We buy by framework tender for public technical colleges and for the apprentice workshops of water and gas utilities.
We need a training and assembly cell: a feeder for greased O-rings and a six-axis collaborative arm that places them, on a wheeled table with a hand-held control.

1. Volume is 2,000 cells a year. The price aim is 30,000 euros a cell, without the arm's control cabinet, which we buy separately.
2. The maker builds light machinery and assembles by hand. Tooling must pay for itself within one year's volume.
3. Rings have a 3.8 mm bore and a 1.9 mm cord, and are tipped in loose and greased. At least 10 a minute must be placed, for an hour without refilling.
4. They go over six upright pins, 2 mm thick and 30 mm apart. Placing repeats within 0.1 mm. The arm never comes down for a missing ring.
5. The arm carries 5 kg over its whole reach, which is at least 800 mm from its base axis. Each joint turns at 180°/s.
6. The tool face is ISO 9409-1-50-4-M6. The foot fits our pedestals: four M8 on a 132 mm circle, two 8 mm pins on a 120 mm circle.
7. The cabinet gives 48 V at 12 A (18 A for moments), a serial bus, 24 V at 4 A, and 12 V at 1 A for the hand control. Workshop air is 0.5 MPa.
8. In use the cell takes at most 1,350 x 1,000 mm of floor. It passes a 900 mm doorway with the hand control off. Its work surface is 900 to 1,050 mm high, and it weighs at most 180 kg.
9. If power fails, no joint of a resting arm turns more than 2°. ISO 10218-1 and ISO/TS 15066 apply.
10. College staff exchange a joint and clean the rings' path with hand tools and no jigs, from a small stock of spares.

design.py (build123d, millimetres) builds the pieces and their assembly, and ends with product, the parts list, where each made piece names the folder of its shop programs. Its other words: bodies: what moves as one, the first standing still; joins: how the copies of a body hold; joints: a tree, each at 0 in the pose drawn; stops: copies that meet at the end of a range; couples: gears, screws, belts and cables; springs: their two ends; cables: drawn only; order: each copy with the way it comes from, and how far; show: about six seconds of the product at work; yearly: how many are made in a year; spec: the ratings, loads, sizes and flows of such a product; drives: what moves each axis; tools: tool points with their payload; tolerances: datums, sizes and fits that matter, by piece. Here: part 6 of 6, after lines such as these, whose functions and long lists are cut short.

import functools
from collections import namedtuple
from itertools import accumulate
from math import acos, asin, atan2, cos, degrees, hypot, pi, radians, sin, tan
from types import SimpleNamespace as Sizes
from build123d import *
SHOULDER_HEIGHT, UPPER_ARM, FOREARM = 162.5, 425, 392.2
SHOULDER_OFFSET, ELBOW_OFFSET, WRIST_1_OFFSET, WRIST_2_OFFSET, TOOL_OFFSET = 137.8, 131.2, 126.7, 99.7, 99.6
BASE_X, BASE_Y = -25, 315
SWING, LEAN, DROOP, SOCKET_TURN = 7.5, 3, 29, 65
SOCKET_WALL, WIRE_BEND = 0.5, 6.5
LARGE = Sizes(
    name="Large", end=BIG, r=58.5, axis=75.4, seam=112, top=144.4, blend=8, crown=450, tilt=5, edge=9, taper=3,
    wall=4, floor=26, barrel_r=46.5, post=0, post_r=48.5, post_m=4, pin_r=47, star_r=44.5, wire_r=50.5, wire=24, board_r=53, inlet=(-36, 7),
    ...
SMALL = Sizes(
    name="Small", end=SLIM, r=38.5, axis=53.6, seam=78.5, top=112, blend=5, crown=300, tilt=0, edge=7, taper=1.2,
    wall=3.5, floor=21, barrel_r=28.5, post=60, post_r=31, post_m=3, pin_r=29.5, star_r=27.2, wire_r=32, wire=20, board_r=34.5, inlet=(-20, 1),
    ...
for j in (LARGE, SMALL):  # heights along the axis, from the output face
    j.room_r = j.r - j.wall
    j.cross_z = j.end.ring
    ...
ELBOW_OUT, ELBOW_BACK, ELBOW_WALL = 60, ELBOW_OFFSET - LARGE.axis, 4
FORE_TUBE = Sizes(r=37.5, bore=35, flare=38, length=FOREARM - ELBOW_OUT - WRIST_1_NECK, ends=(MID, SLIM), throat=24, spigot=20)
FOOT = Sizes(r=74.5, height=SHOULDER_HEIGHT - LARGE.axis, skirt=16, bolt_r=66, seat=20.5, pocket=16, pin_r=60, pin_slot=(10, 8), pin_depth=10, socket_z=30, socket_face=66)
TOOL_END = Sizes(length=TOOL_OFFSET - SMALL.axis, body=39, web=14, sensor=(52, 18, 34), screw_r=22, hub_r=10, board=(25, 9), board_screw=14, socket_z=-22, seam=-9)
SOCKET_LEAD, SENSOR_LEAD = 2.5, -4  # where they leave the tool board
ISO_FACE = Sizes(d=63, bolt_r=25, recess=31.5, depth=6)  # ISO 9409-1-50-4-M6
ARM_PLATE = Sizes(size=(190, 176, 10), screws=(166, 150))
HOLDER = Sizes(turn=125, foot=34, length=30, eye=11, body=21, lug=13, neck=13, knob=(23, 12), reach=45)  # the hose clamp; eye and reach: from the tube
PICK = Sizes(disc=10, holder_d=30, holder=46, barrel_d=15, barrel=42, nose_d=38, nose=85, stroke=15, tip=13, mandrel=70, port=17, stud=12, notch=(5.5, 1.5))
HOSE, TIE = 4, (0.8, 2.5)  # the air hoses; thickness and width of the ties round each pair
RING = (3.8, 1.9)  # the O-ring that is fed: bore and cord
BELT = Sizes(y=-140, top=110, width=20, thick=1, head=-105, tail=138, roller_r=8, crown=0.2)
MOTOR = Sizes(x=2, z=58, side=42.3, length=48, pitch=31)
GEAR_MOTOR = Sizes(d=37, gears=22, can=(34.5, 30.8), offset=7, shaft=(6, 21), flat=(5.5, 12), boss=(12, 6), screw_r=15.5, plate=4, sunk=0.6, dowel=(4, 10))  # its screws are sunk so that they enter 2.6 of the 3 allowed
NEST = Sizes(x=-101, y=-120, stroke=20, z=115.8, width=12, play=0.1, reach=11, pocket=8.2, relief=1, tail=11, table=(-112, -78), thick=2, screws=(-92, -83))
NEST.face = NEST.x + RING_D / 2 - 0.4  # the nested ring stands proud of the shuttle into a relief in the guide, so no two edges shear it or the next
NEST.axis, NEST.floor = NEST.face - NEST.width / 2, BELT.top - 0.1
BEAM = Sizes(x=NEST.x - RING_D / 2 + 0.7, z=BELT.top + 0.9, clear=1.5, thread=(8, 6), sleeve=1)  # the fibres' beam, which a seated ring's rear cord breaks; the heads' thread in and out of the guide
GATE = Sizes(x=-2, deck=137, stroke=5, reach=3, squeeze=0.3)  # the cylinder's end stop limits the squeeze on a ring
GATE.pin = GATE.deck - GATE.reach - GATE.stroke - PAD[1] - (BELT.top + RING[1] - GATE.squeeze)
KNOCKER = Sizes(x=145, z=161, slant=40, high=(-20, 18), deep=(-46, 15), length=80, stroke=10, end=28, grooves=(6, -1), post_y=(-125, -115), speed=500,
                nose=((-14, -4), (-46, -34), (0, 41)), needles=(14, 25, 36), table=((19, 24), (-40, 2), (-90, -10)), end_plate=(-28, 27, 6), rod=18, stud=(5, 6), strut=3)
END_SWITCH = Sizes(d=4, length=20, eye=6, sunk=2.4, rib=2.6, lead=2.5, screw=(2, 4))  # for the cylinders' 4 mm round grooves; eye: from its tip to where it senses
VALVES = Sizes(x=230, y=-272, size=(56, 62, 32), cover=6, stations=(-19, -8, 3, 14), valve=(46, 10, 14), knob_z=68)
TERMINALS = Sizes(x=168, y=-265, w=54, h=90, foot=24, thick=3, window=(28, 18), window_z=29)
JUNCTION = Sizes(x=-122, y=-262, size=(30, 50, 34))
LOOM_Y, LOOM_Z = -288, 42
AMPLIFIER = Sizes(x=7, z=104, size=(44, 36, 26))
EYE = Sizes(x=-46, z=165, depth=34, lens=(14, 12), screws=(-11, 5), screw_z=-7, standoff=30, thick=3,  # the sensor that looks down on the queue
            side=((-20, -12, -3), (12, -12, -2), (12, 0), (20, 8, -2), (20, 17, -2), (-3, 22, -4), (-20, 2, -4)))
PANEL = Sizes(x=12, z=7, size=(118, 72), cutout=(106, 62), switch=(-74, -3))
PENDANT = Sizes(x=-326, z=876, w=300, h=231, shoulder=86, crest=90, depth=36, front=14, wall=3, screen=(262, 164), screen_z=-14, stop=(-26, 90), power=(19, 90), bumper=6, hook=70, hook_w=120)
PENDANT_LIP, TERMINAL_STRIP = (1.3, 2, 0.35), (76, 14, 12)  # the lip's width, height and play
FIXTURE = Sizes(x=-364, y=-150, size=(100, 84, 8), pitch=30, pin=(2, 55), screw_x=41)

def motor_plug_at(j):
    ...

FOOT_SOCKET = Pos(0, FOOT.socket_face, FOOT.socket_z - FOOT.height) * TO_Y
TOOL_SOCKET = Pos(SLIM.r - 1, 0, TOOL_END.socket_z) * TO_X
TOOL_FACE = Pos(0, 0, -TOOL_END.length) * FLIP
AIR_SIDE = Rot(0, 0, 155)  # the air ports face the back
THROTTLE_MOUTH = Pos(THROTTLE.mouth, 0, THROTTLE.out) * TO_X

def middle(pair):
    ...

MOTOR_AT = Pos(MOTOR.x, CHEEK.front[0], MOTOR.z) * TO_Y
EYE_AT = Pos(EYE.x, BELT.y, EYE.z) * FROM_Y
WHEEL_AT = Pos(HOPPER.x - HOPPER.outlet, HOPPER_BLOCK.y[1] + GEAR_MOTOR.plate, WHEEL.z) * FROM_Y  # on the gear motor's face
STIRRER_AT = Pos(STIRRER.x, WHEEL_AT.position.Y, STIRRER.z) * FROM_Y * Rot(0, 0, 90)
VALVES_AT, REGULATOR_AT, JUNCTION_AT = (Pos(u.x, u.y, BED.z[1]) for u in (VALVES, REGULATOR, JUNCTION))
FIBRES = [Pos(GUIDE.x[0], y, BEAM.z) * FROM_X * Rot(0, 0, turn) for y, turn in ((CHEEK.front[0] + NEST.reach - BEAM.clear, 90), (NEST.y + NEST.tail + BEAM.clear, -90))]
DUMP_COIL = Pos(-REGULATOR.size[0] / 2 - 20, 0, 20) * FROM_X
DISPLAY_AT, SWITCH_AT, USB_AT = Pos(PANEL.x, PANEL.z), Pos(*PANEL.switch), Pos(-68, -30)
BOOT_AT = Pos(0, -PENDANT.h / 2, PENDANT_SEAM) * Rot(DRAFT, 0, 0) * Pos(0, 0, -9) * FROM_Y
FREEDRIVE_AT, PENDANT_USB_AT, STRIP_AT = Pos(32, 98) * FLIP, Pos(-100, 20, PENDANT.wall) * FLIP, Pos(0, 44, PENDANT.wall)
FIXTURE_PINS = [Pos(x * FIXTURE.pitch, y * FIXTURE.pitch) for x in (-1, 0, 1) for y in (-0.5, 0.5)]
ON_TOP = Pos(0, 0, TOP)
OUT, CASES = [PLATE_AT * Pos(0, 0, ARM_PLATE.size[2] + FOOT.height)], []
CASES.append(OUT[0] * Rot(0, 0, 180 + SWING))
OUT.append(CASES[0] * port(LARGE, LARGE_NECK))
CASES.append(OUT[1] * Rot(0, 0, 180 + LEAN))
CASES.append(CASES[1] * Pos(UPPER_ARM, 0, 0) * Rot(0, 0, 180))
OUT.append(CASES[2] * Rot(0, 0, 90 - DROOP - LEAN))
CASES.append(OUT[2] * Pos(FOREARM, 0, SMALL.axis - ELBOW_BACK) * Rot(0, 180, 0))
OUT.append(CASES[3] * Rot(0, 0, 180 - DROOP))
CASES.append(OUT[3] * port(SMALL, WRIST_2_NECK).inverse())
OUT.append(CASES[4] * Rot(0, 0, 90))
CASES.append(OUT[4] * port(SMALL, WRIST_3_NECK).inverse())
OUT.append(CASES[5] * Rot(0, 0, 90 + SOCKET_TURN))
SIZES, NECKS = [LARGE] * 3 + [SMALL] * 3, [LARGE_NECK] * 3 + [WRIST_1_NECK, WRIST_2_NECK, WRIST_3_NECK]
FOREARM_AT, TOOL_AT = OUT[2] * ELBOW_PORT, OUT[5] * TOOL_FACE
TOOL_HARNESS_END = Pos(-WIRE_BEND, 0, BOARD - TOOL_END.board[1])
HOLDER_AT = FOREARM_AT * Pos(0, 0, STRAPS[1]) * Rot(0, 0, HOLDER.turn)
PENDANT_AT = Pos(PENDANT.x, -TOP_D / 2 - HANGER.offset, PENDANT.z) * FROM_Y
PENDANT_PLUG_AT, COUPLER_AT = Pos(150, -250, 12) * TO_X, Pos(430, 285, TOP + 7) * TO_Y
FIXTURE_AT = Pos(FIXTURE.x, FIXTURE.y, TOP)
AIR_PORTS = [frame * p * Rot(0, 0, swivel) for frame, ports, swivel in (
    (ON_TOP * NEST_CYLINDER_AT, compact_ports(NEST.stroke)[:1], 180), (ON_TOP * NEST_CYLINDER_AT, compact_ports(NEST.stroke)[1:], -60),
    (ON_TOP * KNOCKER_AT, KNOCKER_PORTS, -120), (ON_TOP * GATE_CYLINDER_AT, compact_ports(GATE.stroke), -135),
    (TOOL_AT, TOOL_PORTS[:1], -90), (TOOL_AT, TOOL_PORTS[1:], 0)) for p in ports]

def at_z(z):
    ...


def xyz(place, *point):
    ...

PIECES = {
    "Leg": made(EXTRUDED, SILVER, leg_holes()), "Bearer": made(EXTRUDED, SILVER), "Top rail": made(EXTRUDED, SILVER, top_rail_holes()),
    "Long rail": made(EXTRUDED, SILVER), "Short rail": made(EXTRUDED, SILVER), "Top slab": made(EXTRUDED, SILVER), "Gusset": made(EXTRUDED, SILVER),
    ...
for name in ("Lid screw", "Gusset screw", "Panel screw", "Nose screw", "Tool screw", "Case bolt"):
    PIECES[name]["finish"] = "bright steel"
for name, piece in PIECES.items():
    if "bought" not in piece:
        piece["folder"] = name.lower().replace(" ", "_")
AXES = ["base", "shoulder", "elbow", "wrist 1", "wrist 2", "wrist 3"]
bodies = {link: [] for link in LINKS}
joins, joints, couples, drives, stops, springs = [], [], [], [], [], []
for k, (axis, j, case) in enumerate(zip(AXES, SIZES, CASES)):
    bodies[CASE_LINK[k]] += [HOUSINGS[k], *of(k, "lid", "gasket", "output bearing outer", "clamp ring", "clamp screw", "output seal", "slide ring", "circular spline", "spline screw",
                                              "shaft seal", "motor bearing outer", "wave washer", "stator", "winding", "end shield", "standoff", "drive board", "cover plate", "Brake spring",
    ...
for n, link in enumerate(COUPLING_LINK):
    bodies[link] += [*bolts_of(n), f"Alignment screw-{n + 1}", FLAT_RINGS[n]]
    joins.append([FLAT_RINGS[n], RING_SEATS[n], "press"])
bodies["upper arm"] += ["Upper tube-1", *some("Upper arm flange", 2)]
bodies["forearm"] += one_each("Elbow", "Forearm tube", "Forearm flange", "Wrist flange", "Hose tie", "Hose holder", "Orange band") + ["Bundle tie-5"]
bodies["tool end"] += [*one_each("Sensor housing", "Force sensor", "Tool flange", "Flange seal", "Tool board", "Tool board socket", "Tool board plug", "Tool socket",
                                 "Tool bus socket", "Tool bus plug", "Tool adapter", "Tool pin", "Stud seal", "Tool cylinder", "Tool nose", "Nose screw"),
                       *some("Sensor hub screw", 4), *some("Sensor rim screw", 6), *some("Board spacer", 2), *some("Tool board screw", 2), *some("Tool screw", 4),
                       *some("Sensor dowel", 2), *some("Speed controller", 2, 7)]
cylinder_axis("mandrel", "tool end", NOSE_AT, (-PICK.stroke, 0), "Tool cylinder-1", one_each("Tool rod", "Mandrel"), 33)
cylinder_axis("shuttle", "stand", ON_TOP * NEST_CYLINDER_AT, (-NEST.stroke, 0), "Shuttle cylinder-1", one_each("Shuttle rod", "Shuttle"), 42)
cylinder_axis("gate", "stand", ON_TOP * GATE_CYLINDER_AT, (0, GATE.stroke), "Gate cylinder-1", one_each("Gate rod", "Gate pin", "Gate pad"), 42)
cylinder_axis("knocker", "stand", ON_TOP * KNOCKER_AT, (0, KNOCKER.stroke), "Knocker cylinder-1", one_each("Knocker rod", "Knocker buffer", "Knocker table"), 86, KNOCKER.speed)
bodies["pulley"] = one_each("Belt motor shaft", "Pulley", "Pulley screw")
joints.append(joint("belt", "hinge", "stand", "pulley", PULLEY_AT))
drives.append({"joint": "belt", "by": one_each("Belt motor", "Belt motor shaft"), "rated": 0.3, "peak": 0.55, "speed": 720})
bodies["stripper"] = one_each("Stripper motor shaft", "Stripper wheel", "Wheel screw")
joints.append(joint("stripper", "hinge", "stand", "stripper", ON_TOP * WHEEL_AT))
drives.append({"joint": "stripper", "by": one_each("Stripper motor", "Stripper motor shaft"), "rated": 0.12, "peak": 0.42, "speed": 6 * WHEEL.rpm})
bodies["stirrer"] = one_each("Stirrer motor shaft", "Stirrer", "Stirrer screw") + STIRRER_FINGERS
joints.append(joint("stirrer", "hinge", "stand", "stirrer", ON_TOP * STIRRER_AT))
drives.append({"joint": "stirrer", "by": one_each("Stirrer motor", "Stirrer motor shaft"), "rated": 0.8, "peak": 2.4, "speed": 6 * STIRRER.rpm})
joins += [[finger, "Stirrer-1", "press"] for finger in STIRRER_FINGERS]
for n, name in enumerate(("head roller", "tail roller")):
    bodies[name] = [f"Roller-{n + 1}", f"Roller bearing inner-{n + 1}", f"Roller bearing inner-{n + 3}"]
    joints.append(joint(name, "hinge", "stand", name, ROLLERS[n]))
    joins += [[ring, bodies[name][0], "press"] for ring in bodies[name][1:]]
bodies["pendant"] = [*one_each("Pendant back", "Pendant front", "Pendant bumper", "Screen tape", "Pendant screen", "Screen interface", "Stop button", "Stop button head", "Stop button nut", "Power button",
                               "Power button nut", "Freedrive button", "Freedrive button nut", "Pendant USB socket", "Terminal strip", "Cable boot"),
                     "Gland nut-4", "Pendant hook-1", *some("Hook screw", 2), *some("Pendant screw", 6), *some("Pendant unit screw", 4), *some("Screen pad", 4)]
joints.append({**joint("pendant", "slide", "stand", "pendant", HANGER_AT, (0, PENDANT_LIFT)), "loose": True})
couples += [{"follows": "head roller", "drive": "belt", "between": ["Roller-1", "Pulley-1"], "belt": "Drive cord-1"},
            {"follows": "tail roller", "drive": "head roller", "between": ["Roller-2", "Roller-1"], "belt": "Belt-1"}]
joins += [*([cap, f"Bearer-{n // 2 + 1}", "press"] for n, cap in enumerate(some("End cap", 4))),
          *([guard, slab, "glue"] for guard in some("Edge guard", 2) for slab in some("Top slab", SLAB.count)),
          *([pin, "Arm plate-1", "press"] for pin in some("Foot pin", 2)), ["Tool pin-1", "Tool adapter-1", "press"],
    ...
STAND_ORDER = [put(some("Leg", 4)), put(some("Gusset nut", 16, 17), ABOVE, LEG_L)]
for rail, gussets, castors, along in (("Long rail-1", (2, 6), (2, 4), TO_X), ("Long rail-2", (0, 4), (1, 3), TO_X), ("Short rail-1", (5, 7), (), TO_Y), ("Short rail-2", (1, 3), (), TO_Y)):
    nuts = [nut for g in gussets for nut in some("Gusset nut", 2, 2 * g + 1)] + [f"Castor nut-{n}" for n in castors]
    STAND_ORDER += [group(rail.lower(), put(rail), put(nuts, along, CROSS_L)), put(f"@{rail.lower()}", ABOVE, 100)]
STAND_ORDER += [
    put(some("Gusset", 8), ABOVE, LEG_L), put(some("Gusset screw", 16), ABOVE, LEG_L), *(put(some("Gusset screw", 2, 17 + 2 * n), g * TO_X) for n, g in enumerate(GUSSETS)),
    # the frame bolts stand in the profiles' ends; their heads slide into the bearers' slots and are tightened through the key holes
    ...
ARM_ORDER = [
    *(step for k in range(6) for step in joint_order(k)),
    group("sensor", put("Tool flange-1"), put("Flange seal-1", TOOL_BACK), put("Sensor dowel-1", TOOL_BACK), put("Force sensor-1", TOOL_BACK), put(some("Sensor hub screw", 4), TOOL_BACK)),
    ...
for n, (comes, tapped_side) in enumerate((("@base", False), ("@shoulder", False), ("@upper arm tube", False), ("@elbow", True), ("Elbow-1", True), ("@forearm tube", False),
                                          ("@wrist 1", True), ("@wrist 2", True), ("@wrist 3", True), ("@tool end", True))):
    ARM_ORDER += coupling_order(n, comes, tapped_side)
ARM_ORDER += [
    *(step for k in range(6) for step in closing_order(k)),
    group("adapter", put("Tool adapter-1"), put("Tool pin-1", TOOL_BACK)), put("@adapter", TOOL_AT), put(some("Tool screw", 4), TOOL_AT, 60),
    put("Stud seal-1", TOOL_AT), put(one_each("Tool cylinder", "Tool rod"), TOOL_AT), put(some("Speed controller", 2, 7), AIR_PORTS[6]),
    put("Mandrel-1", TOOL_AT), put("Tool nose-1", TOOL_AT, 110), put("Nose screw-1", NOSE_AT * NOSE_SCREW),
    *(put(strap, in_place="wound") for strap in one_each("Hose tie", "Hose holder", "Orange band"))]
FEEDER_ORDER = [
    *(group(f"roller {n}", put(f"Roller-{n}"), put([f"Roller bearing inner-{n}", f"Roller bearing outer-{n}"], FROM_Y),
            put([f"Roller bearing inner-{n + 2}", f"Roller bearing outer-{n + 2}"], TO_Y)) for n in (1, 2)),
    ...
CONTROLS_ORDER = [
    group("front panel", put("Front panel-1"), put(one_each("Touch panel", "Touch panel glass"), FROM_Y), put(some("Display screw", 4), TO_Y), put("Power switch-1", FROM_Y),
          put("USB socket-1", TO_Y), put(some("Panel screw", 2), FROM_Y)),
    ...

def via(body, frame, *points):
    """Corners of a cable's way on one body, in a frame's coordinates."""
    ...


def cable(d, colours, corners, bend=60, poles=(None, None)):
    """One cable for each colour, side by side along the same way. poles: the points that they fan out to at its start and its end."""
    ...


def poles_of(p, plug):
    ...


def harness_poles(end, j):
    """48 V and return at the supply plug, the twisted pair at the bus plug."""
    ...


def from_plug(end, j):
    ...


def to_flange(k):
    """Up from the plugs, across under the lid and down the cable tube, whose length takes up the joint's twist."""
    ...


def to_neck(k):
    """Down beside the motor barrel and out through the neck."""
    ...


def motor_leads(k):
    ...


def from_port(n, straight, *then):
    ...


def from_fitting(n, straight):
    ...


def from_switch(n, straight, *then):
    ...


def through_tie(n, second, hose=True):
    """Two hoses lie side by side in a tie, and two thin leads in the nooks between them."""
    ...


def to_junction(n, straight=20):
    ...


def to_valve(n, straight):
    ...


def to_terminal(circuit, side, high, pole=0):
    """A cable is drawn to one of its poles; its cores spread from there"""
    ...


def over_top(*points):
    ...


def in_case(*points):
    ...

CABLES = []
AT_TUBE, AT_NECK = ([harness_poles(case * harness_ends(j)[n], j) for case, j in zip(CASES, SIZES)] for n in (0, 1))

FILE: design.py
for j, harness, ends in (
        (LARGE, [*via("stand", OUT[0], FOOT_SOCKET * at_z(-10), (0, 0, FOOT.socket_z - FOOT.height)), *to_flange(0)[::-1]], (None, AT_TUBE[0])),
        (LARGE, to_neck(0) + to_flange(1)[::-1], (AT_NECK[0], AT_TUBE[1])), (LARGE, to_neck(1) + to_neck(2)[::-1], AT_NECK[1:3]),
        (SMALL, [*to_flange(2), *via("forearm", OUT[2], (0, 0, -24), (34, 0, -ELBOW_BACK)), *to_neck(3)[::-1]], (AT_TUBE[2], AT_NECK[3])),
        (SMALL, to_flange(3) + to_neck(4)[::-1], (AT_TUBE[3], AT_NECK[4])), (SMALL, to_flange(4) + to_neck(5)[::-1], (AT_TUBE[4], AT_NECK[5])),
        (SMALL, to_flange(5) + via("tool end", OUT[5], *from_plug(TOOL_HARNESS_END, SMALL))[::-1], (AT_TUBE[5], harness_poles(OUT[5] * TOOL_HARNESS_END, SMALL)))):
    CABLES += cable(j.core, ["red", "black", "grey"], harness, WIRE_BEND, ends)  # 48 V, return, twisted bus pair
for k, j in enumerate(SIZES):
    CABLES += cable(j.core, ["yellow", "blue", "brown"], motor_leads(k), WIRE_BEND, (poles_of(j.phases, CASES[k] * motor_plug_at(j)), None))
CABLES += cable(2.4, ["grey"], via("tool end", OUT[5], (SOCKET_LEAD, 0, -TOOL_END.board[1]), (SOCKET_LEAD, 0, TOOL_END.socket_z), TOOL_SOCKET * at_z(-4)), 7.5)
CABLES += cable(2, ["black"], via("tool end", OUT[5], (SENSOR_LEAD, 0, -TOOL_END.board[1]), (SENSOR_LEAD, 0, 8 - TOOL_END.sensor[2])))
for n in (0, 1):  # two hoses each to shuttle, tool, gate and knocker
    s = 5 * n
    for hose in ([*from_port(n, 14), *over_top(*[(-70, -238, 128), (-26, -220, 122), (-80, -222, 70)] * n), *through_tie(0, n), *to_valve(n, 225)],
                 [*(from_port(7, 15, (0, -58, 15)) if n else from_port(6, 48)), *via("wrist 2 link", ON_TOP, (-165, -70 + s, 350)), *via("wrist 1 link", ON_TOP, (-172, 15 + s, 380), (-120, 75 + s, 450)),
                  *via("forearm", ON_TOP, (-164, 105 + s, 565)), *through_tie(4, n), *via("forearm", ON_TOP, (-75, 118 + s, 626), (-12, 122 + s, 588)),
                  *via("forearm", HOLDER_AT, *((FORE_TUBE.r + HOLDER.eye, y, s - 2.5) for y in (-30, 45))),
                  *via("upper arm", ON_TOP, (-108, 290, 440 + s), (-128, 368 + s, 410), (-168, 368 + s, 330)), *over_top((-172, 388 + s, 130), (-172, 388 + s, 3), (-172 + s, 20, 3),
                  (-123 + s, -50, 29), (-123 + s, -205, 29), (-90, -222 + s, 32)), *to_valve(2 + n, 285)],
                 [*from_port(4 + n, 14 - s), *over_top((-28 + s, -114 + s, 200)), *through_tie(3, n), *over_top((18, -84 + s, 180), (16, -88 + s, 90), (70 + s, -80, 50), (70 + s, -230, 45)), *to_valve(4 + n, 100)],
                 [*from_port(2 + n, 22), *through_tie(1, n), *through_tie(2, n), *to_valve(6 + n, 72)]):
        CABLES += cable(HOSE, ["white"], hose)
    for lead in ([*from_switch(n, 48 - 20 * n), *over_top((-88 - s, -236, 84), (-112 - s, -205, 62 + s)), *to_junction(n, 26)],  # and two switch leads each from shuttle, knocker and gate
                 [*from_switch(2 + n, 16 + 10 * n), *over_top((132, -212, 176 - s)), *through_tie(1, n, False), *through_tie(2, n, False), *over_top((102, -240 + s, 92)),
                  *to_terminal("knocker switches", -1, 62, n)],
                 [*from_switch(4 + n, 14 - s), *over_top((-24 + s, -180, 176), (-28 + s, -198, 60)), *to_junction(2 + n, 32)]):
        CABLES += cable(END_SWITCH.lead, ["black"], lead, 20)
CABLES += cable(8, ["#3fae6a"], [*from_fitting(1, 118), *from_fitting(0, 70)[::-1]])
CABLES += cable(8, ["black"], [*from_fitting(2, 12), *over_top((322, -62, 30), (400, 40, 7)), *via("stand", COUPLER_AT, (0, 0, -120), (0, 0, 13))], 30)
STRIP_FRONT, STRIP_BACK = (STRIP_AT.position.Y + side * TERMINAL_STRIP[1] / 2 for side in (-1, 1))
PENDANT_LEADS = [(3, [(PENDANT.stop[0], 83, 11), (PENDANT.stop[0], STRIP_BACK, 11)]),  # both channels of the stop button
                 (2, [(PENDANT.power[0], y, z) for y, z in ((84, 21), (76, 21), (60, 11), (STRIP_BACK, 11))]),
                 (2, [FREEDRIVE_AT * Pos(0, 6, -13), (FREEDRIVE_AT.position.X, STRIP_BACK, 13)]),
                 (3, [(-20, 10, 18), (-20, 10, 8), (-20, STRIP_FRONT, 8)]),  # the screen's supply and data
                 (3, [PENDANT_USB_AT * Pos(19, 0, -5), (-60, 20, 8), (-60, 20, 18)])]
JUNCTION_SIDE, ALLEY = JUNCTION.x + JUNCTION.size[0] / 2, middle((TERMINALS.x + TERMINALS.w / 2, VALVES.x - VALVES.size[0] / 2))
for d, colour, z, circuit, side, pole in ((5, "#d9d84a", -5, "shuttle switches", 1, 1), (5, "#d9d84a", 0.5, "gate switches", 1, 0), (4, "#7fc08a", 5.5, "ring sensors", 1, 1)):
    CABLES += cable(d, [colour], [*over_top((JUNCTION_SIDE, -280, LOOM_Z + z), (-90, -280, LOOM_Z + z), (-60, LOOM_Y - 9, LOOM_Z + z), (150, LOOM_Y - 9, LOOM_Z + z),
                                            (ALLEY, LOOM_Y - 9, LOOM_Z + 12 + z), (ALLEY, -196 - z, LOOM_Z + 12 + z), (ALLEY, -196 - z, 94 - z)), *to_terminal(circuit, side, 69 - z, pole)], 16)
for d, lead in (
        (6, [*over_top((JUNCTION_SIDE, JUNCTION.y, 52), (-60, JUNCTION.y, 52), (-35, LOOM_Y - 3, 51), (120, LOOM_Y - 3, 51), (TERMINALS.x, LOOM_Y - 3, 51)), *to_terminal("0 V", -1, 39)]),
        (4, [*over_top(MOTOR_AT * Pos(MOTOR.side / 2 + 6, 0, 4.5 - MOTOR.length), MOTOR_AT * Pos(100, 0, 4.5 - MOTOR.length)), *to_terminal("belt motor", -1, 36)]),
        (5, [*over_top((VALVES.x, VALVES.y + VALVES.size[1] / 2, 45), (VALVES.x, -220, 45), (VALVES.x, -225, 80)), *to_terminal("valve coils", -1, 55, 5)]),
        (3, [*over_top((AMPLIFIER.x - AMPLIFIER.size[0] / 2, -190, 95), (-50, -190, 95), (-70, -214, 52)), *to_junction(5)]),
        (3, [*over_top(EYE_AT * at_z(-EYE.depth / 2), (EYE.x, -106, EYE.z), (EYE.x, -106, 46), (-62, -186, 46), (-75, -214, 43)), *to_junction(4)]),
        *((2, over_top(fibre * at_z(BEAM.thread[1]), fibre * at_z(26 + 6 * n), (-150 - 6 * n, -172, 61 + 3 * n), (-45 - 3 * n, -182, 67 + 3 * n), (-29 - 3 * n, -182, 99 + 5 * n),
                       (AMPLIFIER.x - AMPLIFIER.size[0] / 2, -182, 99 + 5 * n))) for n, fibre in enumerate(FIBRES)),
        (3, [*via("stand", ON_TOP * WHEEL_AT * Pos(0, -GEAR_MOTOR.offset, -GEAR_MOTOR.gears - GEAR_MOTOR.can[1]), (0, 0, -2.5), (0, 0, -14)),
             *over_top((100, -40, 50), (100, -200, 50), (120, -207, 64)), *to_terminal("stripper motor", 1, 39)]),
        (3, [*via("stand", ON_TOP * STIRRER_AT * Pos(0, -GEAR_MOTOR.offset, -GEAR_MOTOR.gears - GEAR_MOTOR.can[1]), (0, 0, -2.5), (0, 0, -14)),
             *over_top((106, -40, 56), (106, -196, 56), (126, -212, 76)), *to_terminal("stirrer motor", 1, 51)]),
        (3, [*via("stand", ON_TOP * REGULATOR_AT * DUMP_COIL, (0, 0, 0), (0, 0, 32)), *over_top((114, -190, 47), (140, -198, 68)), *to_terminal("dump valve", 1, 43)]),
        (6, [*to_terminal("belt motor", 1, 84, 1)[::-1], *over_top((215, -210, 109), (270, -198, 80), (310, -170, 4), (330, 0, 4)), *in_case((50, 10, -350), (50, 10, -215), (58, -5, -195), (58, -5, -173))]),
        (7, [*to_terminal("24 V", 1, 64)[::-1], *over_top((235, -212, 89), (275, -205, 66), (322, -180, 4), (340, -30, 4)), *in_case((0, 10, -320), (0, 10, -175))]),
        (3, in_case((-50, 10, -240), (-50, 10, -215), (-84, 5, -190), (-84, 5, -60), (PANEL.switch[0], 1, -40), (PANEL.switch[0], 1, -12))),
        (3, in_case((PANEL.switch[0], -7, -12), (PANEL.switch[0], -7, -35), (-65, -7, -60), (-65, -7, -85))),
        (3, in_case((-47, 8, -240), (-47, 8, -175))), (4, in_case((0, 0, -26), (0, 0, -85))), (4, in_case(USB_AT * at_z(-16), USB_AT * at_z(-85))), (4, in_case((25, -10, -130), (41, -10, -130))),
        *((d, via("pendant", PENDANT_AT, *lead)) for d, lead in PENDANT_LEADS)):
    CABLES += cable(d, ["black"], lead, 30)
CABLES += cable(7, ["black"], [*via("pendant", PENDANT_AT, (0, STRIP_FRONT, 10), (0, -60, 10), (0, -85, 13), BOOT_AT * at_z(-8), BOOT_AT * at_z(60)),
                               *via("stand", Location(), (PENDANT.x, -431, 400), (-190, -380, 275), (-20, -250, 230)), *via("stand", PENDANT_PLUG_AT, (0, 0, -120), (0, 0, 0))], 200)


def reach(x, y, tip_z, tilt=0, turn=0):
    """The six angles that bring the mandrel's tip over a point of the top, pointing down."""
    aside = SHOULDER_OFFSET - ELBOW_OFFSET + WRIST_1_OFFSET
    away = hypot(x - BASE_X, y - BASE_Y)
    swing = degrees(atan2(x - BASE_X, BASE_Y - y) + asin(aside / away))
    ahead = (away ** 2 - aside ** 2) ** 0.5 - WRIST_2_OFFSET
    up = tip_z + PICK.holder + PICK.barrel + PICK.nose + PICK.tip + TOOL_OFFSET - SHOULDER_HEIGHT - ARM_PLATE.size[2]
    span = hypot(ahead, up)
    lean = degrees(atan2(up, ahead) + acos((UPPER_ARM ** 2 + span ** 2 - FOREARM ** 2) / (2 * UPPER_ARM * span))) - 90
    droop = degrees(asin((UPPER_ARM * cos(radians(lean)) - up) / FOREARM))
    return {axis: round(angle, 3) for axis, angle in zip(AXES, (swing - SWING, lean - LEAN, DROOP + LEAN - droop - lean, DROOP - droop, tilt, turn))}


PIN_X, PIN_Y, _ = xyz(FIXTURE_AT * FIXTURE_PINS[2])

PILE = FIXTURE.size[2] + RING[1]  # top of the ring that lies there already
ALONG_PIN = [(reach(PIN_X, PIN_Y, z, 0, -90), 0.07) for z in (58, 46, 34, 22, PILE + 0.3)]
SHOW = [{"move": move, "seconds": seconds} for move, seconds in (
    (reach(NEST.x, NEST.y, BELT.top + 6), 0.2), (reach(NEST.x, NEST.y, BELT.top - 1.5), 0.3), (reach(NEST.x, NEST.y, BELT.top + 12), 0.2),
    ({**reach(NEST.x, NEST.y, 230), "gate": GATE.stroke, "knocker": KNOCKER.stroke}, 0.4),
    ({**reach(-290, -190, 260, 25, -45), "shuttle": -NEST.stroke, "knocker": 0, "stirrer": 125}, 0.7),
    ({**reach(PIN_X, PIN_Y, 130, 0, -90), "gate": 0, "belt": -170, "stripper": 900, "stirrer": 230}, 0.6), ({**ALONG_PIN[0][0], "belt": -240, "stripper": 1260, "stirrer": 270}, 0.25), *ALONG_PIN[1:],
    ({**reach(PIN_X, PIN_Y, PILE + RING[1] - PICK.tip, 0, -90), "mandrel": -PICK.stroke, "gate": GATE.stroke}, 0.25), *ALONG_PIN[::-1], ({**reach(PIN_X, PIN_Y, 220, 0, -90), "shuttle": 0}, 0.35),
    ({**reach(NEST.x, NEST.y, 230), "mandrel": 0, "gate": 0}, 0.8), (dict.fromkeys(AXES, 0), 0.35))]

product = {
    "name": "O-ring feeder cell with six-axis collaborative arm",
    "yearly": 2000,
    "pieces": PIECES,
    "bodies": bodies,
    "joins": joins,
    "joints": joints,
    "couples": couples,
    "stops": stops,
    "springs": springs,
    "drives": drives,
    # 5 kg is held without time limit to 680 from the shoulder; at full reach it draws on the gears' peak rating, for moments of a cycle.
    "tools": [{"on": "Tool flange-1", "at": xyz(TOOL_AT), "payload_kg": 5}],
    # 48 V, 12 A, 18 A for moments: control box (left out) -> base connector -> the six drive boards in turn -> tool board; red, black and an RS-485 pair.
    #   The controller holds the sum to 18 A, and that of wrists and tool to 6 A.
    # On each drive board: 12 V for the gates and 3.3 V from its converters; its bridge feeds the motor by three leads (18 A peak in the large joints, 6 A in the small)
    #   and measures each phase's current both ways; a transistor pulls the brake solenoid in with 48 V for 50 ms and holds it at 25% duty; both encoder readers are soldered to it.
    # 24 V, 0.6 A, fused: tool board -> tool socket, with two protected outputs and four inputs. The force sensor's lead goes to the tool board's own 3.3 V.
    # 12 V, 1 A and 24 V, 0.1 A: control box -> pendant cable -> terminal strip -> screen (with its USB socket), power button and freedrive button.
    # Stop button: two break contacts -> terminal strip -> pendant cable -> control box. The motors brake the arm, then the 48 V is cut and the brake pins rise (category 1).
    #   The feeder's 24 V is cut at once: the valves go to their exhausted centre and the dump valve vents the air.
    # 24 V, 4 A: control box -> rear connector -> power switch -> the logic controller's fuse -> touch panel and stepper driver. The handover signals go by the rear connector too.
    #   Its poles bear 2 A each (IEC 61076-2-101): 1 and 2 share the 24 V, 3 and 4 the 0 V, and 5 to 8 take the signals.
    #   Two cables go on to the terminal block: 4 cores from the stepper driver, and 21 from the logic controller (24 V, 0 V, 11 outputs, 8 inputs), on 28 of its 30 poles.
    #   Outputs: belt motor, eight valve coils, dump valve, stripper motor and stirrer motor (1 A stalled, each on a relay output).
    #   Inputs: the knocker's two switches; and by the junction box, whose black cable is its supply and whose three coloured ones carry two signals each,
    #   the shuttle's two switches, the gate's two, the fibre amplifier and the queue sensor.
    # Belt and stripper wheel run while the switches say shuttle back and gate up. The shuttle strokes once a seated ring breaks the beam, the belt has stopped and the gate's switch says down.
    #   The arm gets "ring ready" only with the shuttle's switch at out and the beam broken, and "ring taken" when the beam is clear again. A switch that is a second late stops feeder and arm.
    #   The stirrer turns while the queue sensor sees no ring, in the stripper wheel's sense, so that its fingers sweep the heap away from the wheel.
    #   After two seconds without a ring the knocker strikes the hopper, 0.2 kg at 500 mm/s (25 mJ), and shakes down what clings to the wall.
    # Mains, its fuses and its earth stay in the control box.
    # Air, 0.5 MPa: coupler -> regulator -> green hose -> valve block -> two hoses each to shuttle, knocker, gate and tool cylinder.
    #   Each of the eight ports has a speed controller, set to 100 mm/s (3 to 4 l/min; the knocker's to 500 mm/s, 31 l/min) and locked. The mandrel's strokes are timed.
    #   The mandrel is held out by 0.1 MPa from the station regulator, so it gives way into the nose at 8 N; it strips the ring with the full 33 N.
    # The tool's hoses run outside the arm: they have slack for the cell's cycle, not for whole turns of the joints.
    # ISO 9409-1: the pin holes are held close to the centring recess and spigot.
    "tolerances": {name: {"features": [{"at": xyz(face, ISO_FACE.bolt_r, 0, -3), "position": 0.025}]} for name, face in (("Tool flange", TOOL_FACE), ("Tool adapter", at_z(PICK.disc)))},
    "cables": CABLES,
    "order": STAND_ORDER + ARM_ORDER + FEEDER_ORDER + CONTROLS_ORDER,
    "show": SHOW,
    "spec": {"grams": 150000,
             "volts": 48, "watts": 570, "mates": [["Tool flange-1", "PCD 50"], ["Foot-1", "PCD 132"]],
             "flows": [{"of": "air", "bar": 5, "in": xyz(AIR_PORTS[6] * THROTTLE_MOUTH, 0, 0, -5), "out": xyz(TOOL_AT, 0, 0, PICK.holder + 18), "bore": 2},
                       {"of": "air", "bar": 5, "in": xyz(AIR_PORTS[7] * THROTTLE_MOUTH, 0, 0, -5), "out": xyz(TOOL_AT * AIR_SIDE, 3.5, 0, PICK.holder + 28),
                        "open": {"mandrel": -PICK.stroke}}]},
}
